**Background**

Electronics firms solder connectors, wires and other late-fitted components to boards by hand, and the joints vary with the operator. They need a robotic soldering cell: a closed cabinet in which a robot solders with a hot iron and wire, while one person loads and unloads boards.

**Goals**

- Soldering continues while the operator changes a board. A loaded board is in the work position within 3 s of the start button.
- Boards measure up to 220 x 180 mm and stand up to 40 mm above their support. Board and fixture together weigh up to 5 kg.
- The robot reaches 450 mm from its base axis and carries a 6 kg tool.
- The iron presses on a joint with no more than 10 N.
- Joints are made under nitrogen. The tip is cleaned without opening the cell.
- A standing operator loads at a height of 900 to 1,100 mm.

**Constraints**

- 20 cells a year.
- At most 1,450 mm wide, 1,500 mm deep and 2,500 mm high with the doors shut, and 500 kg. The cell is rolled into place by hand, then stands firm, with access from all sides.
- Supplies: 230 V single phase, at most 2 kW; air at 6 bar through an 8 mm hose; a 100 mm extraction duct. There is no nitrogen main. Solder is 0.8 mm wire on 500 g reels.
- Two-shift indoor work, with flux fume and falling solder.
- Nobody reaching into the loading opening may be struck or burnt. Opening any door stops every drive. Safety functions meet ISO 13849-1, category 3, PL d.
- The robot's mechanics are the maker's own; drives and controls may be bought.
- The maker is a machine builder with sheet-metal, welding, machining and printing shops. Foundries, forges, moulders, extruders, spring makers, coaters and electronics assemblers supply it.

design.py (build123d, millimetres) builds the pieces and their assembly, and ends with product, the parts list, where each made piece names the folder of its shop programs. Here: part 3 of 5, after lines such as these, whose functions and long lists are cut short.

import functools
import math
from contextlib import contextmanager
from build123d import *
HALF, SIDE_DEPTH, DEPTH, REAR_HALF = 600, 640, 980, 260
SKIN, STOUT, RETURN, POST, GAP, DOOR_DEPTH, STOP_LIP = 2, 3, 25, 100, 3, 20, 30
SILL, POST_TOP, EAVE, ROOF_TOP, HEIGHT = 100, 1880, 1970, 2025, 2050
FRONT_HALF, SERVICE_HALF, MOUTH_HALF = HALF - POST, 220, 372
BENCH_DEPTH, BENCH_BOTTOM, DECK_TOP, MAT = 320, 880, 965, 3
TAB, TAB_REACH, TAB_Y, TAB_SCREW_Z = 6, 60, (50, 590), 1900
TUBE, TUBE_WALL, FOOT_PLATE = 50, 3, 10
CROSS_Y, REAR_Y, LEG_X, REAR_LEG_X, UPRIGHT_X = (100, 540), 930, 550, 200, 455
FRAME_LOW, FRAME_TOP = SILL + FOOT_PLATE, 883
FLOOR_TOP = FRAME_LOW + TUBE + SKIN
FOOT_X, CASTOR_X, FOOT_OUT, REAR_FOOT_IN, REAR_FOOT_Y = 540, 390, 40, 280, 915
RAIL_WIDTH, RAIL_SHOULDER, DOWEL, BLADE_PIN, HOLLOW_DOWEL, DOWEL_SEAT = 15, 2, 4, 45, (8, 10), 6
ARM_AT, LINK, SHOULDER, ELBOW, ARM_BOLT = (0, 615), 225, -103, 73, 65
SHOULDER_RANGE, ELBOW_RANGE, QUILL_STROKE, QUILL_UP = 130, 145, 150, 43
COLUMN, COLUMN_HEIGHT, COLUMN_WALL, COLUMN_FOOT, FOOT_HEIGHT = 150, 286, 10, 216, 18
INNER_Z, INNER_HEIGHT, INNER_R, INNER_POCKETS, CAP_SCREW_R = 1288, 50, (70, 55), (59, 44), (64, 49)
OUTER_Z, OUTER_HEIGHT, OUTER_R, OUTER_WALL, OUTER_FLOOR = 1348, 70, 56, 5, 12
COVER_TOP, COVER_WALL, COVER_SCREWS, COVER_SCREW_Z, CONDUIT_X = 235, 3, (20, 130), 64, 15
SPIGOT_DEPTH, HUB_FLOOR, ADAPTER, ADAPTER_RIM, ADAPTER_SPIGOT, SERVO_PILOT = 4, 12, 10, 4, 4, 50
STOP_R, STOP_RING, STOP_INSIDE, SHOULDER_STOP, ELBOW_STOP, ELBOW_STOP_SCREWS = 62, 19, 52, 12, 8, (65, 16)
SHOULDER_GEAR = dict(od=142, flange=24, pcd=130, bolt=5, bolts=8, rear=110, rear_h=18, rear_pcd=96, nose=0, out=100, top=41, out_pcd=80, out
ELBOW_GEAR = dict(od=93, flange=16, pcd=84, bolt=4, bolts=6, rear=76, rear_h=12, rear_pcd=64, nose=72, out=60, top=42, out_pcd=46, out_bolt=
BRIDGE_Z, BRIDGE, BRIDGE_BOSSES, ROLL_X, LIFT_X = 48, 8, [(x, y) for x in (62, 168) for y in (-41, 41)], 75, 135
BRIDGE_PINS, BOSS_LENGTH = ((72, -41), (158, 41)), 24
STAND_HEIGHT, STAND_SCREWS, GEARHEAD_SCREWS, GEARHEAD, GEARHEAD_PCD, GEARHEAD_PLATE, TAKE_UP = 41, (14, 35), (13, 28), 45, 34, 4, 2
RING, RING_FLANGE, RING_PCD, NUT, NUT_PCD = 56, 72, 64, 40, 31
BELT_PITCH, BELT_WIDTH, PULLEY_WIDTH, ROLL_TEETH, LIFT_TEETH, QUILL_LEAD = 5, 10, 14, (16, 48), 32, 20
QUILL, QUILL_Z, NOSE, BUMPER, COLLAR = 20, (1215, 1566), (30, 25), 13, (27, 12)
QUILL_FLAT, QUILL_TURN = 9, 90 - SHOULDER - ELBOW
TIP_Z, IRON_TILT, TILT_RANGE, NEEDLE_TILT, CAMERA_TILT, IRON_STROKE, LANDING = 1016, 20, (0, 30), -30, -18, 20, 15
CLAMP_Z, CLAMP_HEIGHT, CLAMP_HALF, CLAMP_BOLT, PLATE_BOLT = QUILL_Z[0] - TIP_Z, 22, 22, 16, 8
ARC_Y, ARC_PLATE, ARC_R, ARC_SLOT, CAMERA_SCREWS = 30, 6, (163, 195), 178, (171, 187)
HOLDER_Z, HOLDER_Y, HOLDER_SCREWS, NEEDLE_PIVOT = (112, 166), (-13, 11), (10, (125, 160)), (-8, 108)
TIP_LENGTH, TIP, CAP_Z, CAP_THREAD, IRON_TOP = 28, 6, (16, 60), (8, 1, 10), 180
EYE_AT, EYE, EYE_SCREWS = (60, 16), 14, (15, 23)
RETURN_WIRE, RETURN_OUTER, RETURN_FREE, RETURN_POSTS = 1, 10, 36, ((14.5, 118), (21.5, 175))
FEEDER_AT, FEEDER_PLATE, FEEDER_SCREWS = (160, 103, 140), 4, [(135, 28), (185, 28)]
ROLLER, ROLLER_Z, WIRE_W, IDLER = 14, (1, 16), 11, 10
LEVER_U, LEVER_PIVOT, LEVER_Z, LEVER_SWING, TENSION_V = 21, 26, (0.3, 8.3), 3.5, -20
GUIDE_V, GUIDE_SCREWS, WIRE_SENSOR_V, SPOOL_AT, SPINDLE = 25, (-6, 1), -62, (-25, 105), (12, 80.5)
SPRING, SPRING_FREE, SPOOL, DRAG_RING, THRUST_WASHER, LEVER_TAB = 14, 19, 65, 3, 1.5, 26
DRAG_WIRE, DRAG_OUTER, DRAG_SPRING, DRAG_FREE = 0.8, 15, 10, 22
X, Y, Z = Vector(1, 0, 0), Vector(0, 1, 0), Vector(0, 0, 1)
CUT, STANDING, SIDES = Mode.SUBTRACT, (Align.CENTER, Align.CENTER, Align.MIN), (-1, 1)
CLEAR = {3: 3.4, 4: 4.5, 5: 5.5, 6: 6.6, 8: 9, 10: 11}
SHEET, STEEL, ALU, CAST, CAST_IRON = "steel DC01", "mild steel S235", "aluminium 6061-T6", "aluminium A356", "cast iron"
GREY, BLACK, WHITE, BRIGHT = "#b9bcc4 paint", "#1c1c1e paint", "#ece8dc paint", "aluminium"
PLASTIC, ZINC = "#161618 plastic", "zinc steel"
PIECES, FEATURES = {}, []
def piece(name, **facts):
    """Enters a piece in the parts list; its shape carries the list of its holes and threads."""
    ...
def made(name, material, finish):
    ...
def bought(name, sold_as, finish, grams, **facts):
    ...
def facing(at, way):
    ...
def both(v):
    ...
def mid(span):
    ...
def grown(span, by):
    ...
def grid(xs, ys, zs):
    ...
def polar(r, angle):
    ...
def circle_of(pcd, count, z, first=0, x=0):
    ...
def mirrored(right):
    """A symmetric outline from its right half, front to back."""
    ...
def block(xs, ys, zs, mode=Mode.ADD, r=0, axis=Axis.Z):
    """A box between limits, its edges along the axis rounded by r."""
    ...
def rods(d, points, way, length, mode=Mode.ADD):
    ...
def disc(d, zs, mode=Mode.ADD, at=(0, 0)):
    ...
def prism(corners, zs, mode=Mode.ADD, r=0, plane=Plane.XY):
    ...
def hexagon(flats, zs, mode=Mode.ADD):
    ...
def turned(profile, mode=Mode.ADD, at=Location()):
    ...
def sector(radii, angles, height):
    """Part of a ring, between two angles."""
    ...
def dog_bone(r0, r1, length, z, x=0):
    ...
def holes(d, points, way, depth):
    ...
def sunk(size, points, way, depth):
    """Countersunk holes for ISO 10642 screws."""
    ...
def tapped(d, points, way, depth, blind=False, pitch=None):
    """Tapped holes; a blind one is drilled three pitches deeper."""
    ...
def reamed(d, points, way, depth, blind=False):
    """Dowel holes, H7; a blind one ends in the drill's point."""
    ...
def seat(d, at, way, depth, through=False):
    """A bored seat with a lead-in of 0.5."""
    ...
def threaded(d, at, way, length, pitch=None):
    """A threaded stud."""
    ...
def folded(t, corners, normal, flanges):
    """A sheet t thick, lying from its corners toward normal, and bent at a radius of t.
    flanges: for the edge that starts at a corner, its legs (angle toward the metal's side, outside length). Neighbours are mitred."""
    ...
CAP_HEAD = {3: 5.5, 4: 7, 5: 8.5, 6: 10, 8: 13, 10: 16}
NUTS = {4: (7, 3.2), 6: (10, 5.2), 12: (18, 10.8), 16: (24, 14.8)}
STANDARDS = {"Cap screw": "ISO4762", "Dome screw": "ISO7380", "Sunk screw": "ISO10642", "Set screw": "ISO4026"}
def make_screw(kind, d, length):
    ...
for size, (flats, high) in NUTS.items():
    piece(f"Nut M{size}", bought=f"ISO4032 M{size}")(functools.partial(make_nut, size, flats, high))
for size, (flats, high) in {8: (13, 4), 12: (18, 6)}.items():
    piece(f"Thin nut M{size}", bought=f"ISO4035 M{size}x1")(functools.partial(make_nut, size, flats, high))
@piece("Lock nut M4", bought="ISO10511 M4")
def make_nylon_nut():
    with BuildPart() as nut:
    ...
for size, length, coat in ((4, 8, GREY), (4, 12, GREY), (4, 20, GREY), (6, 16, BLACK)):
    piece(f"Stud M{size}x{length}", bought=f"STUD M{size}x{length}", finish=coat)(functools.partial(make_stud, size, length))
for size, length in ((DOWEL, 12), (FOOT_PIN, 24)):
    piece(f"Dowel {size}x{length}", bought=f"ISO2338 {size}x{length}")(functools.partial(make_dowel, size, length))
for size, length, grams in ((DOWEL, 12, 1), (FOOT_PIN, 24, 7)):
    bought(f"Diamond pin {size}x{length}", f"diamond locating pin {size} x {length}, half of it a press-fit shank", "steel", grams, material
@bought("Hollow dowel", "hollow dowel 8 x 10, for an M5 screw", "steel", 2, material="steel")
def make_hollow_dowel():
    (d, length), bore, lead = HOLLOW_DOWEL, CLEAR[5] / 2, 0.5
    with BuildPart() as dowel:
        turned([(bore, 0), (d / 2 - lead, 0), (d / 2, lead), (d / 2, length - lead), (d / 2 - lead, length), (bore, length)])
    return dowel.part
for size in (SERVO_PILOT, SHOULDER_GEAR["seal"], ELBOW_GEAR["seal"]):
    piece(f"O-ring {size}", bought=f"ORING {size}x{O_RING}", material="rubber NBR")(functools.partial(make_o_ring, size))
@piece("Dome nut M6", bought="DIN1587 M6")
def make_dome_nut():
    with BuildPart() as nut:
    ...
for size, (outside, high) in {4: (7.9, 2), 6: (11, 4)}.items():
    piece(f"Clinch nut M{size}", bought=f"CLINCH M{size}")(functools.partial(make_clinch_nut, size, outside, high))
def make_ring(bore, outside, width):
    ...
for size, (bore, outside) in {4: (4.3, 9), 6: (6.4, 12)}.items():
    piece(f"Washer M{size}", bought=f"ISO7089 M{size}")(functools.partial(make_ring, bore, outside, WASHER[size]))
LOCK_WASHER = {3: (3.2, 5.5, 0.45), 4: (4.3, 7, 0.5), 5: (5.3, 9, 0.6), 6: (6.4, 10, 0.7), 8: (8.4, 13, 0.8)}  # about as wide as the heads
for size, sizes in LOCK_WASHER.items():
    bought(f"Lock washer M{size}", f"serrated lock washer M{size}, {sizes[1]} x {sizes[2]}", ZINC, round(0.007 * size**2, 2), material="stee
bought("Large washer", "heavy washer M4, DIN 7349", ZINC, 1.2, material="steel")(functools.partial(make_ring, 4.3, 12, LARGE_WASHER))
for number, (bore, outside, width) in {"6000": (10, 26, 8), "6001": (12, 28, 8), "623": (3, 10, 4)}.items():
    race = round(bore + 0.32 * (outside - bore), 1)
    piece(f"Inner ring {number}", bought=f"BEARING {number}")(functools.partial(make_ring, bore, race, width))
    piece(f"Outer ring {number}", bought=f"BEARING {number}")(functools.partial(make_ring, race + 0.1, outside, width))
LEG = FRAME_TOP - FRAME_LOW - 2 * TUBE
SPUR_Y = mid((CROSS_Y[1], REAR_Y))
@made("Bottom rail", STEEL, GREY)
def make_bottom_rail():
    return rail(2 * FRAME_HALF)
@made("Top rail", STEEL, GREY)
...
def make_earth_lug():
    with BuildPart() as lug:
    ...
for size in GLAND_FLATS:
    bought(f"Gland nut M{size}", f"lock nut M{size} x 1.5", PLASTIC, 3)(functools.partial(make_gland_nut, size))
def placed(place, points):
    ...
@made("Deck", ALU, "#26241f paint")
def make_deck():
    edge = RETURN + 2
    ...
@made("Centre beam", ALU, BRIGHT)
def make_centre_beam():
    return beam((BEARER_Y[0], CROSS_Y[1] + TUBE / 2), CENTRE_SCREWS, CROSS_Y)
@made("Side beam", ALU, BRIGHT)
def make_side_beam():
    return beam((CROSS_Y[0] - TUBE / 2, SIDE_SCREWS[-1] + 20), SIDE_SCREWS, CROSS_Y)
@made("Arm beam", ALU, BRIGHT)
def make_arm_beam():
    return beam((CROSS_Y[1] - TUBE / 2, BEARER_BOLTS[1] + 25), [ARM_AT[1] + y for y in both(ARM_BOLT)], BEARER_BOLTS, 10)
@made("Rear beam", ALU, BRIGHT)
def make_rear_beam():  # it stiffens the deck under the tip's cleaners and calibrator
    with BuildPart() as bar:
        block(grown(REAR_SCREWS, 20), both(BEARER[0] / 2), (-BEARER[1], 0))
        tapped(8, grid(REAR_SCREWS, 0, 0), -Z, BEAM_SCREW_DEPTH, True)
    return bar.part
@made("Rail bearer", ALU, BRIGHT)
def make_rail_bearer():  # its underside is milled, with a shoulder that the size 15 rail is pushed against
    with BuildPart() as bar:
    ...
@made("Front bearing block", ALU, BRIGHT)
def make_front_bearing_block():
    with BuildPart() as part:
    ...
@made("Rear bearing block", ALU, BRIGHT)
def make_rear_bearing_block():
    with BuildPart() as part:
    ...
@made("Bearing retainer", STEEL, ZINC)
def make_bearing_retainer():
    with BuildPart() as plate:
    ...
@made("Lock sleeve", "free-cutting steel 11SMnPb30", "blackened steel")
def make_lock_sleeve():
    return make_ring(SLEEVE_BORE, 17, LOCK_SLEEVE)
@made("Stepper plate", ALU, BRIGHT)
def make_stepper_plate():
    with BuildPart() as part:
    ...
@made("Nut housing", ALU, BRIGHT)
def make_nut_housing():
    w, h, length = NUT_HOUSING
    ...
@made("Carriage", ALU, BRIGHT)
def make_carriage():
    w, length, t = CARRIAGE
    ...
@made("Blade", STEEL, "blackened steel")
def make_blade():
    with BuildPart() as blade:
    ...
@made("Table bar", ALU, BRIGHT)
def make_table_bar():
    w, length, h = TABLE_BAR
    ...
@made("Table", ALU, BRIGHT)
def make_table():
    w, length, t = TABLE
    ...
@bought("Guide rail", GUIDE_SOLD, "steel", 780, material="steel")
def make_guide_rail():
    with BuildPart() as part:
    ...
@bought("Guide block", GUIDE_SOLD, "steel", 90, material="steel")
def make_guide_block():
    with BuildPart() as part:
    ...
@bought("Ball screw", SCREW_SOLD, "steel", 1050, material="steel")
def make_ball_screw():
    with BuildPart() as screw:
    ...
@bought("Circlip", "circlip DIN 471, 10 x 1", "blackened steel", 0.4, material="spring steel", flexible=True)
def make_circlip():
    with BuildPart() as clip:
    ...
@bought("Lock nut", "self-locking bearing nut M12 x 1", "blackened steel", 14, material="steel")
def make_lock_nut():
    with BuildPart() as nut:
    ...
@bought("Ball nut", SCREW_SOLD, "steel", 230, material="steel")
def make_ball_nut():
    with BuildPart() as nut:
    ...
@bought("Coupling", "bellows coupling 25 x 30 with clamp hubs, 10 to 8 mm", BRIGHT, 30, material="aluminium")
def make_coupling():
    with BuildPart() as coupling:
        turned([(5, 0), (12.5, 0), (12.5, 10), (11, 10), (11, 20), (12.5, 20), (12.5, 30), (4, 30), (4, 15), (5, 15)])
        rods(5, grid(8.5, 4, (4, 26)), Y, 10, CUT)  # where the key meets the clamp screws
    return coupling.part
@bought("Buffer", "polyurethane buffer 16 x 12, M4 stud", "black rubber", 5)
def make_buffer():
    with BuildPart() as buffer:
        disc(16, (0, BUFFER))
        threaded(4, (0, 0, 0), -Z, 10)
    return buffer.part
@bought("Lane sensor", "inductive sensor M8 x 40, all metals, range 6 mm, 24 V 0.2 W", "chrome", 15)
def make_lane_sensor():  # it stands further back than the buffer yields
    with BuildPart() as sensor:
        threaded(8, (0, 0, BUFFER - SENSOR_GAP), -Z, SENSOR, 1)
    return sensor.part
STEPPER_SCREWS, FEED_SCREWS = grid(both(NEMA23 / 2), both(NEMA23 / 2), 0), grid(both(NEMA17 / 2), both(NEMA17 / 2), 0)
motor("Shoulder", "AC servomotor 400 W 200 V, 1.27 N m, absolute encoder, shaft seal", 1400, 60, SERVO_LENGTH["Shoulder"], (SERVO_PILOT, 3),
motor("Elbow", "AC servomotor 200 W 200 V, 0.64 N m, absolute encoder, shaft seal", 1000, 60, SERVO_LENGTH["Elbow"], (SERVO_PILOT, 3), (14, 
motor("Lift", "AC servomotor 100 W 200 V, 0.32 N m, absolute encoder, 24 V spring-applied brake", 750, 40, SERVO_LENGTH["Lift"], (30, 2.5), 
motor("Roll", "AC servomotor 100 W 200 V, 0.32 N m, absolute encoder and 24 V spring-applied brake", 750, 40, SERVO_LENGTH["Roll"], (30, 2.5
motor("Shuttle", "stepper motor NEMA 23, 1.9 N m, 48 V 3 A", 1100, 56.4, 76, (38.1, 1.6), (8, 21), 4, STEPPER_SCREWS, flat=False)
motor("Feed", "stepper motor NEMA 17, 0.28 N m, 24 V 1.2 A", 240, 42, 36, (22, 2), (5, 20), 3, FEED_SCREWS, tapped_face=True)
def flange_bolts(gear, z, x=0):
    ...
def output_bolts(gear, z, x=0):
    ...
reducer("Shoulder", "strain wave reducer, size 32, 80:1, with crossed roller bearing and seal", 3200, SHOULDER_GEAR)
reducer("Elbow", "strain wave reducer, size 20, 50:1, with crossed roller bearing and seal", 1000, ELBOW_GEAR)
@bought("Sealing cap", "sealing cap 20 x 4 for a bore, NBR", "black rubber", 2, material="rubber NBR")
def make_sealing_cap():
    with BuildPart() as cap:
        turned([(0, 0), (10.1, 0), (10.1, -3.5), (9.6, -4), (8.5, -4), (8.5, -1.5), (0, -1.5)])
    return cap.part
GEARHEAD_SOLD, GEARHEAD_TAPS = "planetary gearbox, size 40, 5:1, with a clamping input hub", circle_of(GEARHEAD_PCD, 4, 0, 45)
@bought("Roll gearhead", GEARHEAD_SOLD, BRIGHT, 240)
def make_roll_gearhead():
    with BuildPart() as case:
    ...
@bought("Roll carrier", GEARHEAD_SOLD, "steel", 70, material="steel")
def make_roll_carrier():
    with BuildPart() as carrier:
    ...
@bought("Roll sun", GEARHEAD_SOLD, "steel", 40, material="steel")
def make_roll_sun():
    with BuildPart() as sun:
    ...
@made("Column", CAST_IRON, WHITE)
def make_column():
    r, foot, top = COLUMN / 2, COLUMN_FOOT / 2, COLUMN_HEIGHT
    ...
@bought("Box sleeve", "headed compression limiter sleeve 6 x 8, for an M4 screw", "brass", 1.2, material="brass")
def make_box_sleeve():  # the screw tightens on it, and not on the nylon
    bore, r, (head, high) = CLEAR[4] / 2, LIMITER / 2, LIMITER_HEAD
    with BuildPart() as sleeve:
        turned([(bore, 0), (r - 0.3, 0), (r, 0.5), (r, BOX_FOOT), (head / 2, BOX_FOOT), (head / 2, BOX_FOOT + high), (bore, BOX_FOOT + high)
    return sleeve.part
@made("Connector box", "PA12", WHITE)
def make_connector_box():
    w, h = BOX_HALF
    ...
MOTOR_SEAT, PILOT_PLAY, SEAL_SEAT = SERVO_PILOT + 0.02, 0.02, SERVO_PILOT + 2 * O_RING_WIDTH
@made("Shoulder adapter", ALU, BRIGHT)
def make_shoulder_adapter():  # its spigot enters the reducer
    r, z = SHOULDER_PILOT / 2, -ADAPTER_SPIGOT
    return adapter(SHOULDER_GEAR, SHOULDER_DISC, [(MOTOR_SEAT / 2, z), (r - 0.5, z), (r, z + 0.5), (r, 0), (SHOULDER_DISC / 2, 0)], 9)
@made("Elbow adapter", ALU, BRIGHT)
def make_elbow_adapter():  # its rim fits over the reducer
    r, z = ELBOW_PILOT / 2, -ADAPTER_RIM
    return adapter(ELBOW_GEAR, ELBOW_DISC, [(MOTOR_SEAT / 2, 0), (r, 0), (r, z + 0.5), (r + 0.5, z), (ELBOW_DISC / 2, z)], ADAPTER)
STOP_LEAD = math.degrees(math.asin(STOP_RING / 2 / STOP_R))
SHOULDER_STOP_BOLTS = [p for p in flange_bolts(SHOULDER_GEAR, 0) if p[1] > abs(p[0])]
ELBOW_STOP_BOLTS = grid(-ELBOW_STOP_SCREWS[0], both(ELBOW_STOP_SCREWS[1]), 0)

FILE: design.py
@made("Shoulder stop", STEEL, ZINC)
def make_shoulder_stop():  # a wider sector in its place narrows the range
    with BuildPart() as part:
        sector((STOP_INSIDE, COLUMN / 2), grown((90, 90), 180 - SHOULDER_RANGE - STOP_LEAD), SHOULDER_STOP)
        sunk(5, level(SHOULDER_STOP_BOLTS, SHOULDER_STOP), -Z, SHOULDER_STOP)
    return part.part


@made("Elbow stop", STEEL, ZINC)
def make_elbow_stop():
    with BuildPart() as part:
        sector((STOP_INSIDE, 80), grown((180, 180), 180 - ELBOW_RANGE - STOP_LEAD), ELBOW_STOP)
        sunk(6, level(ELBOW_STOP_BOLTS, ELBOW_STOP), -Z, ELBOW_STOP)
    return part.part


@bought("Stop ring", "polyurethane stop ring 13 x 19 x 8", "black rubber", 1.5, material="TPU")
def make_stop_ring():
    return make_ring(CAP_HEAD[8] - 0.4, STOP_RING, 8)


HUB_SEAT, INNER_TOP = SPIGOT_DEPTH + HUB_FLOOR, 9
STOCK, HUB_SPOT, DRAFT = 2, 16, math.tan(math.radians(1.2))


def pocket(outline, way, depth):
    """A cast pocket, with draft and a rounded floor."""
    tool = Solid.extrude_taper(outline, way * depth, 2)
    add(tool.fillet(3, tool.faces().sort_by(Axis((0, 0, 0), way))[-1].edges()), mode=CUT)


def inner_link_skin(stock):
    return Solid.make_loft([dog_bone(INNER_R[0] - z * DRAFT, INNER_R[1] - z * DRAFT, LINK, z).outer_wire() for z in (-stock, INNER_HEIGHT + stock)], True)


def inner_link_casting(stock=0):
    """The inner link before its seats are cut, with stock on both faces."""
    top = INNER_HEIGHT + stock
    add(inner_link_skin(stock))
    spread = stock * math.tan(math.radians(2))
    pocket(Face(Wire.make_circle(INNER_POCKETS[0] + spread, Plane(origin=(0, 0, top), z_dir=-Z))), -Z, top - HUB_SEAT - STOCK)
    pocket(Face(Wire.make_circle(INNER_POCKETS[1] + spread, Plane(origin=(LINK, 0, -stock)))), Z, top - HUB_SEAT - STOCK)
    for s in SIDES:  # either side of the rib
        with BuildSketch(Plane.XY.offset(-stock)) as outline:
            corners = [(70, 4), (172, 4), (172, 49), (70, 56)]
            Polygon(*([(x, s * y) for x, y in corners][::s]), align=None)
            fillet(outline.vertices(), 10)
        pocket(outline.sketch.face(), Z, top - INNER_TOP)


@made("Inner link", CAST, WHITE)
def make_inner_link():
    with BuildPart() as link:
        inner_link_casting()
        for gear, x, face, way, r in ((SHOULDER_GEAR, 0, 0, Z, CAP_SCREW_R[0]), (ELBOW_GEAR, LINK, INNER_HEIGHT, -Z, CAP_SCREW_R[1])):
            floor = face + way.Z * HUB_SEAT
            seat(gear["out"] + 0.05, (x, 0, face), way, SPIGOT_DEPTH)
            rods(gear["out_pcd"] + HUB_SPOT, [(x, 0, floor)], way, STOCK + 1, CUT)
            holes(20, [(x, 0, face + way.Z * SPIGOT_DEPTH)], way, HUB_FLOOR)
            holes(CLEAR[gear["out_bolt"]], output_bolts(gear, face + way.Z * SPIGOT_DEPTH, x), way, HUB_FLOOR)
            tapped(3, circle_of(2 * r, 4, INNER_HEIGHT - face, 45, x), -way, 8, True)
        tapped(8, [(STOP_R, 0, 0)], Z, 14, True)
        tapped(6, placed(Pos(LINK, 0, INNER_HEIGHT), ELBOW_STOP_BOLTS), -Z, INNER_TOP)
    return link.part


def hub_cap(r):
    with BuildPart() as cap:
        disc(2 * r + 9, (0, SKIN))
        holes(CLEAR[3], circle_of(2 * r, 4, 0, 45), Z, SKIN)
    return cap.part


@made("Shoulder cap", "aluminium 5052-H32", WHITE)
def make_shoulder_cap():
    return hub_cap(CAP_SCREW_R[0])


@made("Elbow cap", "aluminium 5052-H32", WHITE)
def make_elbow_cap():
    return hub_cap(CAP_SCREW_R[1])


COVER_SEAT_Y = OUTER_R - (OUTER_HEIGHT - COVER_SCREW_Z) * DRAFT
BOSS_MIDDLES = [(x + math.copysign(5, LINK / 2 - x), y + math.copysign(3, y)) for x, y in BRIDGE_BOSSES]


def outer_link_skin(stock, wall=0, floor=None):
    levels = [(OUTER_R - wall - (OUTER_HEIGHT - z) * DRAFT, z) for z in (floor or -stock, OUTER_HEIGHT + stock)]
    return Solid.make_loft([dog_bone(r, r, LINK, z).outer_wire() for r, z in levels], True)


def outer_link_casting(stock=0):
    """The outer link before its seats are cut, with stock on its underside, rim and bosses."""
    with BuildPart(mode=Mode.PRIVATE) as hollow:
        add(outer_link_skin(stock, OUTER_WALL, OUTER_FLOOR + STOCK))
        with BuildSketch(Plane.XY.offset(BRIDGE_Z + stock)) as bosses:
            with Locations(*BOSS_MIDDLES):
                RectangleRounded(BOSS_LENGTH, 18, 3)
        extrude(bosses.sketch, BRIDGE_Z + stock - OUTER_FLOOR, dir=-Z, taper=-1.5, mode=CUT)
        fillet(hollow.faces().sort_by(Axis.Z)[0].edges(), 2)
    add(outer_link_skin(stock))
    add(hollow.part, mode=CUT)


def ring_bolts(z):
    return circle_of(RING_PCD, 4, z, 45, LINK)


@made("Outer link", CAST, WHITE)
def make_outer_link():
    with BuildPart() as link:
        outer_link_casting()
        for x, flange, bore in ((0, ELBOW_GEAR["od"], ELBOW_GEAR["nose"]), (LINK, RING_FLANGE, RING)):
            disc(flange + 1, (OUTER_FLOOR, OUTER_FLOOR + STOCK + 1), CUT, (x, 0))
            seat(bore + PILOT_PLAY, (x, 0, OUTER_FLOOR), -Z, OUTER_FLOOR, True)
        tapped(4, flange_bolts(ELBOW_GEAR, 0) + ring_bolts(0), Z, OUTER_FLOOR)
        tapped(4, [(x, y, BRIDGE_Z) for x, y in BRIDGE_BOSSES], -Z, 11, True)
        reamed(DOWEL, [(x, y, BRIDGE_Z) for x, y in BRIDGE_PINS], -Z, 7, True)  # with the spline's seat, so that the quill's two nuts lie in line
        tapped(5, [(x, y, 0) for x, y in FEEDER_SCREWS], Z, OUTER_FLOOR + STOCK)
        tapped(8, [(STOP_R, 0, 0)], Z, OUTER_FLOOR + STOCK)
        for s in SIDES:
            sunk(4, grid(COVER_SCREWS, s * (COVER_SEAT_Y + 0.1), COVER_SCREW_Z), Y * -s, OUTER_WALL + 0.3)
    return link.part


COVER_R, TONGUE_Y_OUT, USER_GLAND_X = OUTER_R - 5, OUTER_R - OUTER_WALL - 0.5, 175
QUILL_WAY, SLEEVE_Z, LOUVRE_Z, LOUVRE_ANGLES = 44, 150, ((90, 125), (170, 205)), range(140, 221, 10)


@made("Arm cover", "PA12", WHITE)
def make_arm_cover():
    def shell(wall):
        body = Solid.make_loft([dog_bone(r - wall, r - wall, LINK, z).outer_wire() for r, z in ((OUTER_R, OUTER_HEIGHT), (COVER_R, COVER_TOP - wall))], True)
        return body.fillet(16 - wall, body.faces().sort_by(Axis.Z)[-1].edges())

    with BuildPart() as cover:
        add(shell(0))
        add(shell(COVER_WALL), mode=CUT)
        for x in COVER_SCREWS:  # tongues that reach into the link
            for s in SIDES:
                corners = [(TONGUE_Y_OUT - 8, COVER_SCREW_Z - 6), (TONGUE_Y_OUT, COVER_SCREW_Z - 6), (TONGUE_Y_OUT, OUTER_HEIGHT), (OUTER_R - 2, OUTER_HEIGHT), (OUTER_R - 3, OUTER_HEIGHT + 22), (TONGUE_Y_OUT - 8, OUTER_HEIGHT + 6)]
                prism([(s * y, z) for y, z in corners], (x - 8, x + 8), plane=Plane.YZ)
                holes(5, [(x, s * TONGUE_Y_OUT, COVER_SCREW_Z)], Y * -s, 8)
        disc(QUILL_WAY + 2 * COVER_WALL, (SLEEVE_Z, COVER_TOP - 1), at=(LINK, 0))  # keeps fingers from the belts
        holes(QUILL_WAY, [(LINK, 0, COVER_TOP)], -Z, COVER_TOP - SLEEVE_Z)
        for angle in LOUVRE_ANGLES:  # vents round the elbow motor
            add([Rot(0, 0, angle) * Solid.make_box(15, 4, z1 - z0, Plane(origin=(OUTER_R - 14, -2, z0))) for z0, z1 in LOUVRE_Z], mode=CUT)
        for d, x in ((32.4, CONDUIT_X), (25.4, USER_GLAND_X)):
            holes(d, [(x, 0, COVER_TOP)], -Z, COVER_WALL)
    return cover.part


@piece("Insert M4", bought="INSERT M4x8")
def make_insert():
    with BuildPart() as insert:
        turned([(2, -8), (2.5, -8), (2.5, 0), (2, 0)])
    return insert.part


BRIDGE_TOP = BRIDGE_Z + BRIDGE
STAND_BOLTS = grid(both(STAND_SCREWS[0]), both(STAND_SCREWS[1]), 0)
GEARHEAD_BOLTS = grid(both(GEARHEAD_SCREWS[0]), both(GEARHEAD_SCREWS[1]), 0)


@made("Bridge", ALU, BRIGHT)
def make_bridge():
    with BuildPart() as bridge:
        prism([(52, -48), (LINK + 15, -44), (LINK + 41, -18), (LINK + 41, 18), (LINK + 15, 44), (52, 48)], (-BRIDGE, 0), r=5)
        seat(RING + PILOT_PLAY, (LINK, 0, 0), -Z, BRIDGE, True)
        seat(34, (ROLL_X, 0, 0), -Z, BRIDGE, True)  # the pinion passes
        holes(CLEAR[4], [(x, y, 0) for x, y in BRIDGE_BOSSES], -Z, BRIDGE)
        reamed(DOWEL, [(x, y, 0) for x, y in BRIDGE_PINS], -Z, BRIDGE)
        tapped(4, ring_bolts(0) + placed(Pos(ROLL_X), GEARHEAD_BOLTS) + placed(Pos(LIFT_X), STAND_BOLTS), -Z, BRIDGE)
    return bridge.part


@made("Gearhead plate", STEEL, ZINC)
def make_gearhead_plate():  # it slides in its slots to tighten the roll belt
    with BuildPart() as plate:
        block(both(22), both(GEARHEAD_SCREWS[1] + 7), (0, GEARHEAD_PLATE), r=4)
        with BuildSketch() as slots:
            with Locations(*GEARHEAD_BOLTS):
                SlotCenterToCenter(2 * TAKE_UP, CLEAR[4])
        extrude(slots.sketch, GEARHEAD_PLATE, mode=CUT)
        holes(26.3, [(0, 0, GEARHEAD_PLATE)], -Z, 2.2)  # for the gearhead's spigot; narrower below, clear of the countersinks
        holes(20, [(0, 0, 0)], Z, GEARHEAD_PLATE - 2.2)
        sunk(4, GEARHEAD_TAPS, Z, GEARHEAD_PLATE)
    return plate.part


@made("Motor stand", ALU, BRIGHT)
def make_motor_stand():  # it slides in its wide holes to tighten the lift belt
    with BuildPart() as stand:
        block(both(22), both(STAND_SCREWS[1] + 6), (-STAND_HEIGHT, 0))
        block(both(22), both(29), (-STAND_HEIGHT, -6), CUT)
        seat(30.05, (0, 0, 0), -Z, 6, True)  # 40 mm servo flange
        tapped(4, circle_of(46, 2, 0, 135), -Z, 6)
        holes(6, STAND_BOLTS, -Z, STAND_HEIGHT)
    return stand.part


def tip_radius(teeth):
    return round(teeth * BELT_PITCH / math.pi / 2 - 0.57, 2)


def toothed(teeth, zs):
    """A pulley's rim, with round grooves for an HTD 5M belt."""
    r = tip_radius(teeth)
    with BuildSketch(Plane.XY.offset(zs[0])) as rim:
        Circle(r)
        with PolarLocations(r + 0.4, teeth):
            SlotCenterToCenter(1.8, 3.2, mode=CUT)
    extrude(rim.sketch, zs[1] - zs[0])

def nut_pulley(teeth, flange=0):
    with BuildPart() as pulley:
        toothed(teeth, (flange, PULLEY_WIDTH))
        if flange:
            disc(2 * round(tip_radius(teeth) + 3), (0, flange))
        holes(QUILL + 1, [(0, 0, PULLEY_WIDTH)], -Z, PULLEY_WIDTH)
        sunk(3, circle_of(NUT_PCD, 6, PULLEY_WIDTH), -Z, PULLEY_WIDTH)
    return pulley.part


@made("Roll pulley", ALU, BRIGHT)
def make_roll_pulley():  # the belt lies on its flange, level, while the pinion is lowered into the loop
    return nut_pulley(ROLL_TEETH[1], 2)


@made("Lift pulley", ALU, BRIGHT)
def make_lift_pulley():
    return nut_pulley(LIFT_TEETH)


PINION_HUB, PINION_SET = 22, 17.5


def make_pinion(teeth, bore, both_flanges=True):
    r = tip_radius(teeth)
    with BuildPart() as pinion:
        toothed(teeth, (1, PULLEY_WIDTH - 1))
        disc(2 * r + 4, (PULLEY_WIDTH - 1, PULLEY_WIDTH))
        if both_flanges:
            disc(2 * r + 4, (0, 1))
        else:
            turned([(0, 0), (r - 3.5, 0), (r - 2.5, 1), (0, 1)])
        disc(20, (PULLEY_WIDTH, PINION_HUB))
        disc(bore, (0, PINION_HUB), CUT)
        tapped(4, [(10, 0, PINION_SET)], -X, 10 - bore / 2 + 1)
    return pinion.part


bought("Roll pinion", "timing pulley HTD 5M, 16 teeth, one flange, bore 10", BRIGHT, 20, material="aluminium")(functools.partial(make_pinion, ROLL_TEETH[0], 10, False))
bought("Lift pinion", "timing pulley HTD 5M, 32 teeth, bore 8", BRIGHT, 70, material="aluminium")(functools.partial(make_pinion, LIFT_TEETH, 8))


def make_belt(teeth, x):
    r0, r1 = (tip_radius(n) for n in teeth)
    with BuildPart() as belt:
        extrude(dog_bone(r0 + 1.7, r1 + 1.7, LINK - x, 2, x), BELT_WIDTH, dir=Z)
        extrude(dog_bone(r0, r1, LINK - x, 2, x), BELT_WIDTH, dir=Z, mode=CUT)
    return belt.part


bought("Roll belt", "toothed belt HTD 465-5M-10", "black rubber", 18, material="rubber")(functools.partial(make_belt, ROLL_TEETH, ROLL_X))
bought("Lift belt", "toothed belt HTD 340-5M-10", "black rubber", 14, material="rubber")(functools.partial(make_belt, (LIFT_TEETH, LIFT_TEETH), LIFT_X))
QUILL_SOLD = "splined ball screw 20 x 20, hollow, with a flat at its end and a rotary ball nut in its angular contact ring"
SPLINE_SOLD, NUT_TOP = "rotary ball spline nut 20 mm in its preloaded ring", 12


@bought("Quill", QUILL_SOLD, "chrome", 560, material="steel")
def make_quill():
    r, length = QUILL / 2, QUILL_Z[1] - QUILL_Z[0]
    with BuildPart() as quill:
        turned([(6, 0), (r - 0.5, 0), (r, 0.5), (r, length - 0.5), (r - 0.5, length), (6, length)])
        rods(3, grid(0, both(r + 0.3), 0), Z, length, CUT)  # the spline's ball tracks
        block((-r, -QUILL_FLAT), both(r), (0, CLAMP_HEIGHT), CUT)  # the flat clocks the head, and its step sets the height
    return quill.part


def rotary_nut(low):
    r = NUT / 2
    turned([(QUILL / 2 + 0.02, low), (r, low), (r, -3), (r + 3, -3), (r + 3, 3), (r, 3), (r, NUT_TOP), (QUILL / 2 + 0.02, NUT_TOP)])
    tapped(3, circle_of(NUT_PCD, 6, NUT_TOP), -Z, 8)


@bought("Spline nut", SPLINE_SOLD, "chrome", 230, material="steel")
def make_spline_nut():
    with BuildPart() as nut:
        rotary_nut(-OUTER_FLOOR)
        turned([(QUILL / 2 + 0.02, -OUTER_FLOOR), (NOSE[0] / 2 + 3, -OUTER_FLOOR), (NOSE[0] / 2, -OUTER_FLOOR - 10), (NOSE[0] / 2, -OUTER_FLOOR - NOSE[1]), (QUILL / 2 + 0.02, -OUTER_FLOOR - NOSE[1])])
        rods(2.96, grid(0, both(QUILL / 2 + 0.3), -OUTER_FLOOR), Z, OUTER_FLOOR + NUT_TOP)
    return nut.part


@bought("Lift nut", QUILL_SOLD, "steel", 190, material="steel")
def make_lift_nut():
    with BuildPart() as nut:
        rotary_nut(-BRIDGE - 1)
    return nut.part


@bought("Lift ring", QUILL_SOLD, "steel", 240, material="steel")
@bought("Spline ring", SPLINE_SOLD, "steel", 240, material="steel")
def make_nut_ring():
    r = NUT / 2 + 0.03
    with BuildPart() as ring:
        turned([(r, -8), (RING / 2, -8), (RING / 2, 0), (RING_FLANGE / 2, 0), (RING_FLANGE / 2, 7), (r, 7), (r, 3.03), (r + 3, 3.03), (r + 3, -3.03), (r, -3.03)])
        holes(CLEAR[4], circle_of(RING_PCD, 4, 0, 45), Z, 7)
    return ring.part


@bought("Bumper", "polyurethane stop ring 20 x 25 x 13", "#e0c828 plastic", 3, material="TPU")
def make_bumper():
    return make_ring(QUILL - 0.5, 25, BUMPER)


COLLAR_SCREWS = (X, Y)


@made("Stop collar", "stainless steel 303", "stainless steel")
def make_stop_collar():
    (d, width), wall = COLLAR, (COLLAR[0] - QUILL) / 2
    with BuildPart() as collar:
        turned([(QUILL / 2, 0), (d / 2, 0), (d / 2, width), (QUILL / 2, width)])
        for way in COLLAR_SCREWS:
            tapped(4, [way * (d / 2) + Z * (width / 2)], -way, wall + 0.5)
    return collar.part


@bought("Clamp collar", "slit clamp collar 20 x 40 x 15, with its M6 screw", "blackened steel", 100, material="steel")
def make_clamp_collar():
    with BuildPart() as collar:
        turned([(QUILL / 2, 0), (20, 0), (20, 15), (QUILL / 2, 15)])
        block((0, 20), both(0.8), (0, 15), CUT)
        rods(6, [(14.5, -1, 7.5)], Y, 2)
        rods(10.5, [(14.5, 9, 7.5)], Y, 10, CUT)
    return collar.part


# ---------------------------------------------------------------- soldering head
CLAMP_MID, CLAMP_SPLIT, CAP_DEPTH = CLAMP_Z + CLAMP_HEIGHT / 2, 0.5, 20
EYE_BOLTS, SLIDE_PITCH = grid(both(EYE_SCREWS[0]), EYE_SCREWS[1], 0), 24
SLIDE_SPREAD = math.degrees(math.asin(SLIDE_PITCH / 2 / ARC_SLOT))


def leaning(r, tilt):
    """x and z of a point at r from the tip, on a line tilted from upright."""
    return polar(r, 90 - tilt)


@made("Head clamp", ALU, BRIGHT)
def make_head_clamp():
    with BuildPart() as clamp:
        block(both(CLAMP_HALF), (CLAMP_SPLIT, ARC_Y), both(CLAMP_HEIGHT / 2))
        disc(QUILL, both(CLAMP_HEIGHT / 2), CUT)
        tapped(5, grid(both(CLAMP_BOLT), CLAMP_SPLIT, 0), Y, 11, True)
        tapped(3, level(EYE_BOLTS, CLAMP_HEIGHT / 2), -Z, 7.5, True)
        tapped(5, grid(both(PLATE_BOLT), ARC_Y, 0), -Y, 12, True)
    return clamp.part


@made("Clamp cap", ALU, BRIGHT)
def make_clamp_cap():
    """It bears on the quill's flat, up against the step, and draws the quill into the clamp's round seat."""
    with BuildPart() as cap:
        block(both(CLAMP_HALF), (-CAP_DEPTH, -QUILL_FLAT), both(CLAMP_HEIGHT / 2))
        holes(CLEAR[5], grid(both(CLAMP_BOLT), -CAP_DEPTH, 0), Y, CAP_DEPTH - QUILL_FLAT)
    return cap.part


@made("Cable eye", "stainless steel 304", "stainless steel")
def make_cable_eye():
    """The head's lines are tied here, so that the loop doesn't pull on their ends."""
    x, y = EYE_AT
    with BuildPart() as strip:
        prism([(-CLAMP_HALF, y), (x - 30, y), (x - 16, 2 * y - ARC_Y), (x + 28, 2 * y - ARC_Y), (x + 28, ARC_Y), (-CLAMP_HALF, ARC_Y)], (0, SKIN), r=4)
        holes(EYE, [(x, y, 0)], Z, SKIN)
        holes(CLEAR[3], EYE_BOLTS, Z, SKIN)
    return strip.part


@made("Arc plate", ALU, BRIGHT)
def make_arc_plate():
    """Its slot is struck about the landed tip, so the iron tilts from 0 to 30 degrees and still lands on the roll axis."""
    first, last = CAMERA_TILT - 5, TILT_RANGE[1] + 8
    with BuildPart() as plate:
        with BuildSketch(Plane.XZ):
            with BuildLine():
                RadiusArc(leaning(ARC_R[0], first), leaning(ARC_R[0], last), ARC_R[0])
                RadiusArc(leaning(ARC_R[1], first), leaning(ARC_R[1], last), ARC_R[1])
                for tilt in (first, last):
                    Line(*(leaning(r, tilt) for r in ARC_R))
            make_face()
            with Locations((0, CLAMP_MID - 10)):
                RectangleRounded(2 * CLAMP_HALF, CLAMP_HEIGHT + 20, 4)
            with BuildLine(mode=Mode.PRIVATE) as slot:
                RadiusArc(*(leaning(ARC_SLOT, tilt) for tilt in grown(TILT_RANGE, SLIDE_SPREAD)), ARC_SLOT)
            SlotArc(slot.edge(), 4.2, mode=CUT)
        extrude(amount=ARC_PLATE, dir=Y)
        holes(CLEAR[5], grid(both(PLATE_BOLT), 0, CLAMP_MID), Y, ARC_PLATE)
        holes(CLEAR[3], [(x, 0, z) for x, z in (leaning(r, CAMERA_TILT) for r in CAMERA_SCREWS)], Y, ARC_PLATE)
    return plate.part


SLIDE_SOLD, SLIDE_Y = "guided air cylinder with slide table, twin 6 mm bore, stroke 20, 1.5 to 7 bar", 18
SLIDE_SCREWS, SLIDE_PORTS = grid(both(SLIDE_PITCH / 2), ARC_Y, leaning(ARC_SLOT, SLIDE_SPREAD)[1] - LANDING), grid(16, SLIDE_Y + 6, (140, 170))
HOLDER_BOLTS = grid(both(HOLDER_SCREWS[0]), HOLDER_Y[0], list(HOLDER_SCREWS[1]))


POST_AT = [(-16, y, z) for y, z in RETURN_POSTS]


def slide_tongue(play, zs, mode):
    prism(mirrored([(2 + play, SLIDE_Y - 0.1), (2 + play, SLIDE_Y + 2 - play), (4 + play, SLIDE_Y + 2 - play), (4 + play, SLIDE_Y + 6 + play)]), zs, mode)


@bought("Air slide", SLIDE_SOLD, BRIGHT, 80)
def make_air_slide():
    with BuildPart() as body:
        block(both(16), (SLIDE_Y, ARC_Y), (112, 180))
        slide_tongue(0.03, (140 - IRON_STROKE, 175), CUT)
        rods(7, SLIDE_PORTS, X, 8)
        tapped(4, SLIDE_SCREWS, -Y, 8)
        tapped(3, POST_AT[1:], X, 7)
    return body.part


@bought("Slide table", SLIDE_SOLD, "steel", 40)
def make_slide_table():
    with BuildPart() as table:
        block(both(16), (HOLDER_Y[1], SLIDE_Y - 0.05), (112, 177))
        slide_tongue(0, (140, 175), Mode.ADD)
        tapped(3, [(x, HOLDER_Y[1], z) for x, _, z in HOLDER_BOLTS], Y, 6.5)
        tapped(3, POST_AT[:1], X, 7)
    return table.part


POST_NECK, POST_NECK_Z = 2.5, (1.5, 12.5)
POST_OUT = mid(POST_NECK_Z)


@bought("Spring post", "post for an extension spring, M3 x 5", "stainless steel", 1, material="stainless steel 304")
def make_spring_post():
    with BuildPart() as post:
        hexagon(5, (0, POST_NECK_Z[0]))
        disc(POST_NECK, POST_NECK_Z)
        disc(4.5, (POST_NECK_Z[1], POST_NECK_Z[1] + 1))
        threaded(3, (0, 0, 0), -Z, 5)
    return post.part


RETURN_LENGTH = round(math.dist(*RETURN_POSTS) - POST_NECK, 2)


@made("Return spring", "stainless steel 304", "stainless steel")
def make_return_spring():  # it lifts the iron when the air is let out
    return make_ring(RETURN_OUTER - 2 * RETURN_WIRE, RETURN_OUTER, RETURN_LENGTH)


HOLDER_SET_Z = 143


@made("Iron holder", ALU, WHITE)
def make_iron_holder():
    with BuildPart() as holder:
        block(both(15), HOLDER_Y, HOLDER_Z, r=2, axis=Axis.Y)
        holes(CLEAR[3], HOLDER_BOLTS, Y, HOLDER_Y[1] - HOLDER_Y[0])
        holes(10.1, [(0, 0, HOLDER_Z[1])], -Z, HOLDER_Z[1] - HOLDER_Z[0])
        tapped(4, [(0, HOLDER_Y[0], HOLDER_SET_Z)], Y, 8)
    return holder.part


@bought("Iron", "soldering iron heater cartridge 48 V 200 W with thermocouple and nitrogen passage", "stainless steel", 70, material="stainless steel 304")
def make_iron():
    with BuildPart() as iron:
        turned([(0, TIP_LENGTH), (TIP / 2, TIP_LENGTH), (TIP / 2, CAP_Z[1]), (5, CAP_Z[1]), (5, HOLDER_Z[1]), (7, HOLDER_Z[1]), (7, IRON_TOP - 2), (5, IRON_TOP), (0, IRON_TOP)])
        threaded(CAP_THREAD[0], (0, 0, CAP_Z[1]), -Z, CAP_THREAD[2], CAP_THREAD[1])
        threaded(4, (0, 0, TIP_LENGTH), -Z, 7)
    return iron.part


@bought("Tip", "soldering tip 1.2 mm for the heater cartridge, M4, copper under 0.3 mm of iron, point tinned", "steel", 4, material="copper")
def make_tip():
    with BuildPart() as tip:
        turned([(0, 0), (0.6, 0), (TIP / 2, 11), (TIP / 2, TIP_LENGTH), (0, TIP_LENGTH)])
        for s in SIDES:  # flats for a 5 mm spanner
            block((s * 2.5, s * TIP), both(TIP), (11, 15), CUT)
        tapped(4, [(0, 0, TIP_LENGTH)], -Z, 8.5, True)
    return tip.part


@made("Nitrogen cap", "stainless steel 303", "stainless steel")
def make_nitrogen_cap():  # it unscrews to change the tip
    (d, pitch, thread), length = CAP_THREAD, CAP_Z[1] - CAP_Z[0]
    with BuildPart() as cap:
        turned([((d - pitch) / 2, 0), (5, 0), (5, length), ((d - pitch) / 2, length)])
        tapped(d, [(0, 0, length)], -Z, thread + 2 * pitch, pitch=pitch)
    return cap.part


NEEDLE = Rot(0, NEEDLE_TILT - IRON_TILT, 0)
NEEDLE_BOLT, NEEDLE_LINK = placed(NEEDLE, [(NEEDLE_PIVOT[0], HOLDER_Y[0], NEEDLE_PIVOT[1])])[0], 2


@made("Needle link", "stainless steel 304", "stainless steel")
def make_needle_link():
    x, z = HOLDER_SCREWS[0], HOLDER_SCREWS[1][0]
    with BuildPart() as link:
        with BuildSketch(Plane.XZ):
            for a, b in (((x, z), (-3 * x, z)), ((-3 * x, z), (NEEDLE_BOLT[0], NEEDLE_BOLT[2]))):
                SlotCenterPoint(((a[0] + b[0]) / 2, (a[1] + b[1]) / 2), b, 13)
        extrude(amount=NEEDLE_LINK, dir=-Y)
        holes(CLEAR[3], grid(both(x), 0, z), -Y, NEEDLE_LINK)
        holes(CLEAR[4], [(NEEDLE_BOLT[0], 0, NEEDLE_BOLT[2])], -Y, NEEDLE_LINK)
    return link.part


@made("Needle clamp", ALU, BLACK)
def make_needle_clamp():
    x, z = NEEDLE_PIVOT
    with BuildPart() as clamp:
        block((-14, 6), (HOLDER_Y[0], 8), grown((z, z), 8))
        holes(4.1, [(0, 0, z + 8)], -Z, 16)
        tapped(4, [(x, HOLDER_Y[0], z)], Y, 8 - HOLDER_Y[0])
        tapped(3, [(0, 8, z)], -Y, 6.5)
    return clamp.part


NEEDLE_TOP = NEEDLE_PIVOT[1] + 40


@bought("Needle", "solder wire needle with preheater, 24 V 20 W, with thermal fuse", "stainless steel", 25, material="stainless steel 304")
def make_needle():
    z = NEEDLE_PIVOT[1] + 8
    with BuildPart() as needle:
        turned([(0.5, 8), (0.8, 8), (0.8, 35), (2, 42), (2, z), (5, z), (5, NEEDLE_TOP - 8), (3, NEEDLE_TOP - 8), (3, NEEDLE_TOP), (0.5, NEEDLE_TOP)])
    return needle.part


CAMERA_Z = (ARC_R[0], ARC_R[0] + 48)


@bought("Camera", "process camera with lens, USB, 5 V 1.5 W", PLASTIC, 60)
def make_camera():
    with BuildPart() as camera:
        block(both(11), (ARC_Y - 22, ARC_Y), CAMERA_Z, r=3)
        disc(17, (CAMERA_Z[0] - 20, CAMERA_Z[0]), at=(0, ARC_Y - 11))
        tapped(3, grid(0, ARC_Y, CAMERA_SCREWS), -Y, 6)
    return camera.part


# ---------------------------------------------------------------- wire feeder; drawn with the wire running down y, and z out of its plate
# Wire of 0.5 to 1.2 lifts the idler, which presses it on the knurl with 25 N; the idler is drawn down on the roller
WIRE_U, IDLER_U, LEVER_HALF = ROLLER / 2 + 0.3, (ROLLER + IDLER) / 2, 5
TENSION_W = mid(LEVER_Z)
GUIDE_BOLTS = [(u, s * (GUIDE_V + 4), 0) for s in SIDES for u in GUIDE_SCREWS]
SENSOR_BOLTS = grid((WIRE_U - 14, WIRE_U + 14), WIRE_SENSOR_V, 0)
STOP_V_LEVER = -30
LEVER_STOP = (LEVER_U + (LEVER_HALF + CAP_HEAD[3] / 2) / math.cos(math.radians(LEVER_SWING)) + (LEVER_PIVOT - STOP_V_LEVER) * math.tan(math.radians(LEVER_SWING)), STOP_V_LEVER, 0)


@made("Feeder bracket", STEEL, BLACK)
def make_feeder_bracket():
    t, low = FEEDER_PLATE, -FEEDER_AT[2] - FEEDER_PLATE
    with BuildPart() as bracket:
        folded(t, [(-42, low, 0), (42, low, 0), (42, SPOOL_AT[1] + 18, 0), (-42, SPOOL_AT[1] + 18, 0)], -Z, {0: [(90, 90)]})
        fillet(bracket.edges().filter_by(Axis.Z).group_by(Axis.Y)[-1], 12)
        holes(22.3, [(0, 0, 0)], -Z, t)  # NEMA 17
        sunk(3, FEED_SCREWS, -Z, t)
        tapped(3, GUIDE_BOLTS + SENSOR_BOLTS + [LEVER_STOP, (LEVER_U, LEVER_PIVOT, 0)], -Z, t)
        holes(6, [(*SPOOL_AT, 0)], -Z, t)
        holes(CLEAR[5], [(FEEDER_AT[0] - x, low, y - FEEDER_AT[1]) for x, y in FEEDER_SCREWS], Y, t)
    return bracket.part


ROLLER_BORE, ROLLER_SET = 5, 4.5


@made("Feed roller", "stainless steel 303", "stainless steel")
def make_feed_roller():
    r, (z0, z1) = ROLLER / 2, ROLLER_Z
    with BuildPart() as roller:
        turned([(ROLLER_BORE / 2, z0), (r, z0), (r, z1), (ROLLER_BORE / 2, z1)])
        tapped(3, [(r, 0, ROLLER_SET)], -X, r - 2)
    return roller.part


@made("Pinch lever", ALU, BRIGHT)
def make_pinch_lever():
    (u0, u1), (z0, z1) = grown((LEVER_U,) * 2, LEVER_HALF), LEVER_Z
    with BuildPart() as lever:
        prism([(u0, -44), (u1, -44), (u1, LEVER_PIVOT + 6), (u0, LEVER_PIVOT + 6), (u0, 11), (8, 4), (8, -4), (u0, -11)], LEVER_Z, r=4)
        disc(5, (z1, z1 + 0.7), at=(IDLER_U, 0))
        block((u0, u1), (-44, -33), (z1, LEVER_TAB), r=4)  # a thumb lifts the idler here to thread the wire
        holes(4.1, [(LEVER_U, LEVER_PIVOT, z1)], -Z, z1 - z0)
        tapped(3, [(IDLER_U, 0, z1 + 0.7)], -Z, z1 - z0 + 0.7)
        holes(4.2, [(u1, TENSION_V, TENSION_W)], -X, u1 - u0)
    return lever.part


@bought("Lever pivot", "shoulder screw 4 x 8.5, M3", "blackened steel", 2, material="steel")
def make_lever_pivot():
    top = LEVER_Z[1] + 0.1
    with BuildPart() as screw:
        disc(4.04, (0, top))
        disc(7, (top, top + 3))
        hexagon(2, (top + 1, top + 3), CUT)
        threaded(3, (0, 0, 0), -Z, 4)
    return screw.part


GUIDE_BLOCK = ((-11, 13), 11, 15)


def wire_guide(side):
    us, half, high = GUIDE_BLOCK
    block(us, both(half), (0, high))
    holes(2, [(WIRE_U, half, WIRE_W)], -Y, 2 * half)
    holes(CLEAR[3], grid(GUIDE_SCREWS, 4 * side, high), -Z, high)


@made("Inlet guide", ALU, BRIGHT)
def make_inlet_guide():
    with BuildPart() as guide:
        wire_guide(1)
    return guide.part


@made("Outlet guide", ALU, BRIGHT)
def make_outlet_guide():
    with BuildPart() as guide:
        wire_guide(-1)
        tapped(3, [(GUIDE_BLOCK[0][1], TENSION_V + GUIDE_V, TENSION_W)], -X, 14, True)
    return guide.part


SPRING_WIRE, SPRING_OUTER = 0.7, 5.5


@made("Pinch spring", "stainless steel 304", "stainless steel")
def make_pinch_spring():
    return make_ring(SPRING_OUTER - 2 * SPRING_WIRE, SPRING_OUTER, SPRING)


@bought("Wire sensor", "solder wire detector with slotted jam disc, 24 V 0.5 W", PLASTIC, 30)
def make_wire_sensor():
    with BuildPart() as sensor:
        block(grown((WIRE_U,) * 2, 19), both(9), (0, 3))
        block(grown((WIRE_U,) * 2, 10), (-14, 14), (0, 18), r=2)
        rods(6, [(WIRE_U, -14, WIRE_W)], -Y, 10)
        holes(2, [(WIRE_U, 14, WIRE_W)], -Y, 38)
        holes(CLEAR[3], [(u, 0, 3) for u, _, _ in SENSOR_BOLTS], -Z, 3)
    return sensor.part


SPINDLE_HEAD = (24, 8)


@made("Spool spindle", ALU, BRIGHT)
def make_spool_spindle():
    """It unscrews by its knurled head to change the reel."""
    (d, length), (head, high) = SPINDLE, SPINDLE_HEAD
    with BuildPart() as spindle:
        turned([(0, 0), (d / 2 - 0.5, 0), (d / 2, 0.5), (d / 2, length), (head / 2, length), (head / 2, length + high), (0, length + high)])
        tapped(6, [(0, 0, 0)], Z, 15, True)
    return spindle.part


@bought("Spool", "reel of solder wire, 0.8 mm, 500 g", "#b8bcc0 plastic", 540)
def make_spool():
    bore, length = SPINDLE[0] / 2 + 0.1, SPOOL
    with BuildPart() as spool:
        turned([(bore, 0), (34, 0), (34, 3), (31, 3), (31, length - 3), (34, length - 3), (34, length), (bore, length)])
    return spool.part


@bought("Drag ring", "felt washer 18 x 3, for a 12 mm shaft", "#d8d4c8 plastic", 0.2, material="felt")
def make_drag_ring():
    return make_ring(SPINDLE[0] - 0.4, 18, DRAG_RING)


SHIM = 1
bought("Shim ring", "shim ring DIN 988, 12 x 18 x 1", "steel", 1.1, material="steel")(functools.partial(make_ring, SPINDLE[0] + 0.2, 18, SHIM))
bought("Thrust washer", "thrust washer 12 x 24 x 1.5, acetal", "#e8e6dc plastic", 0.7, material="acetal (POM)")(functools.partial(make_ring, SPINDLE[0] + 0.25, 24, THRUST_WASHER))


@made("Drag spring", "stainless steel 304", "stainless steel")
def make_drag_spring():
    """It presses the felt on the reel with 5 N, give or take 1 N for reels 2 wider or narrower."""
    return make_ring(DRAG_OUTER - 2 * DRAG_WIRE, DRAG_OUTER, DRAG_SPRING)


# ---------------------------------------------------------------- assembly
# Studs and clinch nuts are pressed in before their sheet is welded and coated; the order puts them in where they are used
# Screws on the arm, the head and the shuttles are set in thread locker, which has no join
PLACES, BODIES, JOINS, ORDER, JOINTS, STOPS = {}, {"frame": []}, [], [], [], []
NOW = {"frame": Location(), "body": "frame", "steps": ORDER}
OVER, UPRIGHT, LENGTHWISE = Rot(180, 0, 0), Rot(0, 90, 0), Rot(0, 0, 90)


@contextmanager
def on(frame=Location(), body=None, **more):
    """What follows is placed in this frame, which lies in the one before, and belongs to this body."""
    before = dict(NOW)
    NOW.update(frame=NOW["frame"] * frame, body=body or NOW["body"], **more)
    yield
    NOW.update(before)


def point(p):
    return [round(v, 3) for v in (NOW["frame"] * Pos(*p)).position]


def direction(way):
    return [round(v, 6) for v in (NOW["frame"] * Pos(way)).position - NOW["frame"].position]


def step(names, way, travel, **more):
    """travel: how far along the way, or that and the further moves that lead out of the cabinet."""
    if isinstance(travel, tuple):
        more["path"] = [direction(move) for move in (way * travel[0], *travel[1:])]
    elif NOW["steps"] and way:
        more.update({"from": direction(way), "travel": travel})
    NOW["steps"].append({"put": names, **more})


@contextmanager
def group(name, way, travel):
    """What follows is built aside, and then put in as one."""
    steps = []
    with on(steps=steps):
        yield
    NOW["steps"].append({"group": name, "steps": steps})
    step(["@" + name], way, travel)


def copy(name, place=Location(), body=None):
    PLACES.setdefault(name, []).append(NOW["frame"] * place)
    label = f"{name}-{len(PLACES[name])}"
    BODIES.setdefault(body or NOW["body"], []).append(label)
    return label


def put(name, places=Location(), way=Z, travel=60, body=None, **joins):
    """One step of assembly; each keyword names a join and the copies that it is made with."""
    labels = [copy(name, place, body) for place in (places if isinstance(places, list) else [places])]
    step(labels, way, travel)
    for kind, others in joins.items():
        JOINS.extend([label, other, kind] for label in labels for other in ([others] if isinstance(others, str) else others))
    return labels if isinstance(places, list) else labels[0]


def unit(parts, way=Z, travel=60):
    """The parts of one bought unit: (name, place, body)."""
    labels = [copy(*part) for part in parts]
    step(labels, way, travel)
    return labels

def screws(kind, d, length, points, out, travel=None, **joins):
    """Screws whose heads bear at the points, and look toward out."""
    name = f"{kind} M{d}x{length}"
    if name not in PIECES:
        piece(name, bought=f"{STANDARDS[kind]} M{d}x{length}", finish=ZINC if kind in ("Dome screw", "Sunk screw") else "blackened steel")(functools.partial(make_screw, kind, d, length))
    return put(name, [facing(p, out) for p in points], out, travel or length + 2, **joins)


def locked(kind, d, length, points, out, travel=None):
    """Screws that clamp too little metal to stay tight by their stretch: each has a serrated washer under its head."""
    nuts(f"Lock washer M{d}", points, out, travel or length + 2)
    return screws(kind, d, length, moved(points, out * LOCK_WASHER[d][2]), out, travel)


def nuts(name, points, out, travel=11, **joins):
    return put(name, [facing(p, out) for p in points], out, travel, **joins)


def dowels(d, length, points, out, sunk_in, owner):
    """Pins that are pressed sunk_in deep into the face at the points, and look toward out."""
    return put(f"Dowel {d}x{length}", [facing(Vector(p) - out * sunk_in, out) for p in points], out, length + 2, press=owner)


def locating_pins(d, length, round_at, diamond_at, owner):
    """A round dowel and a diamond pin that is relieved toward it; both stand half in the owner."""
    dowels(d, length, [round_at], Z, length / 2, owner)
    place = Plane(origin=Vector(diamond_at) - Z * (length / 2), x_dir=Vector(round_at) - Vector(diamond_at), z_dir=Z).location
    put(f"Diamond pin {d}x{length}", place, Z, length + 2, press=owner)


def moved(points, by):
    return [Vector(p) + by for p in points]


def joint(name, kind, parent, child, at, axis, **more):
    JOINTS.append({"name": name, "type": kind, "on": parent, "moves": child, "at": point(at), "axis": direction(axis), **more})


def stop(name, at, a, b):
    STOPS.append({"joint": name, "at": at, "between": [a, b]})


def ball_bearing(number, place, inner_body, way, travel):
    return unit([(f"Inner ring {number}", place, inner_body), (f"Outer ring {number}", place)], way, travel)


def weld_frame():
    low, high, middle = FRAME_LOW + TUBE / 2, FRAME_TOP - TUBE / 2, mid((FRAME_LOW, FRAME_TOP))

    def ring(z, cross, spur, legs=((), (), ())):
        front = put(cross, Pos(0, CROSS_Y[0], z), weld=legs[0])
        sides = put("Side rail", [Pos(x, mid(CROSS_Y), z) * LENGTHWISE for x in both(LEG_X)], weld=front)
        back = put(cross, Pos(0, CROSS_Y[1], z), weld=[*sides, *legs[1]])
        spurs = put(spur, [Pos(x, SPUR_Y, z) * LENGTHWISE for x in both(ARM_BOLT)], weld=back)
        return front, back, put("Rear rail", Pos(0, REAR_Y, z), weld=[*spurs, *legs[2]])

    rails = ring(low, "Bottom rail", "Bottom spur")
    z = mid((SILL, FRAME_LOW))
    put("Foot plate", [Pos(0, CROSS_Y[0], z) * turn for turn in (Rot(), Rot(0, 180, 0))], -Z, weld=rails[0])
    put("Foot plate", [Pos(0, CROSS_Y[1], z) * turn for turn in (OVER, Rot(0, 0, 180))], -Z, weld=rails[1])
    put("Foot plate", [Pos(-s * REAR_FOOT_IN, REAR_FOOT_Y, z) * turn for s, turn in ((1, Rot()), (-1, Rot(0, 180, 0)))], -Z, weld=rails[2])
    legs = [put("Leg", [Pos(s * x, y, middle) * UPRIGHT for s in SIDES], weld=under) for x, y, under in zip((LEG_X, LEG_X, REAR_LEG_X), (*CROSS_Y, REAR_Y), rails)]
    uprights = put("Upright", [Pos(x, CROSS_Y[1], middle) * LENGTHWISE * Rot(0, -90, 0) for x in both(UPRIGHT_X)], weld=rails[1])
    put("Floor", Pos(0, 0, FLOOR_TOP), Z, LEG + 20, weld=rails)
    ring(high, "Top rail", "Top spur", (legs[0], legs[1] + uprights, legs[2]))
    return legs


def weld_skin(legs):
    posts = [put(name, FRONT, -Y, 150, weld=leg) for name, leg in zip(("Left post", "Right post"), legs[0])]
    walls = [put(name, CORNER[s], X * s + Y, 150, weld=[leg, rear]) for name, s, leg, rear in zip(("Left corner wall", "Right corner wall"), SIDES, legs[1], legs[2])]
    for face, side, half, owner in ((FRONT, -1, FRONT_HALF, posts[0]), (FRONT, 1, FRONT_HALF, posts[1]), (LEFT, -1, SERVICE_HALF, walls[0]), (RIGHT, 1, SERVICE_HALF, walls[1]), (REAR, -1, SERVICE_HALF, walls[1])):
        with on(face):
            nuts("Clinch nut M6", hinge_screws(side * post_leaf(half), ALL_HINGES, SKIN), Y, 5, press=owner)
    for s, post, wall in zip(SIDES, posts, walls):
        for y, owner in zip(TAB_Y, (post, wall)):
            put("Weld tab", Plane(origin=(s * (HALF - SKIN), y, TAB_SCREW_Z), x_dir=Y * -s, z_dir=X * -s).location, Z, 80, weld=owner)
    for face, ends in ((LEFT, [posts[0], walls[0]]), (RIGHT, [posts[1], walls[1]]), (REAR, walls)):
        with on(face):
            put("Waist panel", way=-Y, weld=ends)
            put("Service lintel", way=-Y, weld=ends)
    put("Apron", way=-Y, weld=posts)
    blocks = [put(name, way=-Y, travel=70, weld=post) for name, post in zip(("Left block", "Right block"), posts)]
    bench = put("Bench", way=-Y, weld=posts + blocks)
    put("Weld tab", [Pos(x, y, BENCH_BOTTOM + SKIN) * Rot(0, 0, math.copysign(90, x)) for x, y, _ in COVER_BOLTS], -Z, 20, weld=bench)


def fit_feet():
    # Each row's y, and how much nearer the middle it stands
    rows = ((CROSS_Y[0] - FOOT_OUT, 0), (CROSS_Y[1] + FOOT_OUT, 0), (REAR_FOOT_Y - FOOT_OUT, REAR_FOOT_IN))
    for k, (x, (y, nearer)) in enumerate((x, row) for x in SIDES for row in rows):
        with on(Pos(x * (FOOT_X - nearer), y)):
            with group(f"foot {k + 1}", -Z, 40):
                unit([("Foot pad",), ("Foot stem",)])
                put("Nut M16", Pos(0, 0, SILL - NUTS[16][1]), Z, 50)
            put("Nut M16", Pos(0, 0, FRAME_LOW), Z, 24)
        with on(Pos(x * (CASTOR_X - nearer), y) * Rot(0, 0, -52 if x < 0 else -12)):
            unit([("Castor fork",), ("Castor wheel", facing((CASTOR_TRAIL, 0, CASTOR_AXLE), Y))], -Z, 28)  # it swivels and rolls once the feet are up
        put("Nut M12", Pos(x * (CASTOR_X - nearer), y, FRAME_LOW), Z, (18, (Y if nearer else X * x) * -70, Z * -140))


def gland(name, size, at, out, wall, travel=14):
    put(name, facing(at, out), out, 14)
    nuts(f"Gland nut M{size}", [Vector(at) - out * wall], -out, travel)


LUGS = {}


def earth_lug(name, at, out, tail, travel=10):
    """A ring terminal on a spot that is masked from the paint."""
    with on(Plane(origin=at, x_dir=tail, z_dir=out).location):
        put("Earth lug", travel=travel)
        LUGS[name] = (NOW["body"], point((16, 0, 3)), direction(X))


def earth_stud(name, owner, at, out, tail):
    """at: the sheet's far face, where the stud is flush."""
    put("Stud M4x8", facing(at, out), -out, 10, press=owner)
    earth_lug(name, Vector(at) + out * SKIN, out, tail)
    nuts("Nut M4", [Vector(at) + out * (SKIN + 1)], out, 8)


def fit_control_gear():
    for at, name in zip(INLETS, ("Mains inlet", "Air inlet")):
        gland(name, 20, (*at, FLOOR_TOP - SKIN), -Z, SKIN)
    for at, name, tail in zip(FLOOR_EARTHS, ("inlet", "terminals"), (Y, X)):
        earth_stud(name, "Floor-1", (*at, FLOOR_TOP - SKIN), Z, tail)
    for name, (at, size) in reversed(FLOOR_UNITS.items()):
        nuts("Clinch nut M4", unit_screws(size, FLOOR_TOP - SKIN, at), -Z, 5, press="Floor-1")
        put(name, Pos(*at, FLOOR_TOP), Z, 20)
        screws("Cap screw", 4, 10, unit_screws(size, FLOOR_TOP + 3, at), Z)
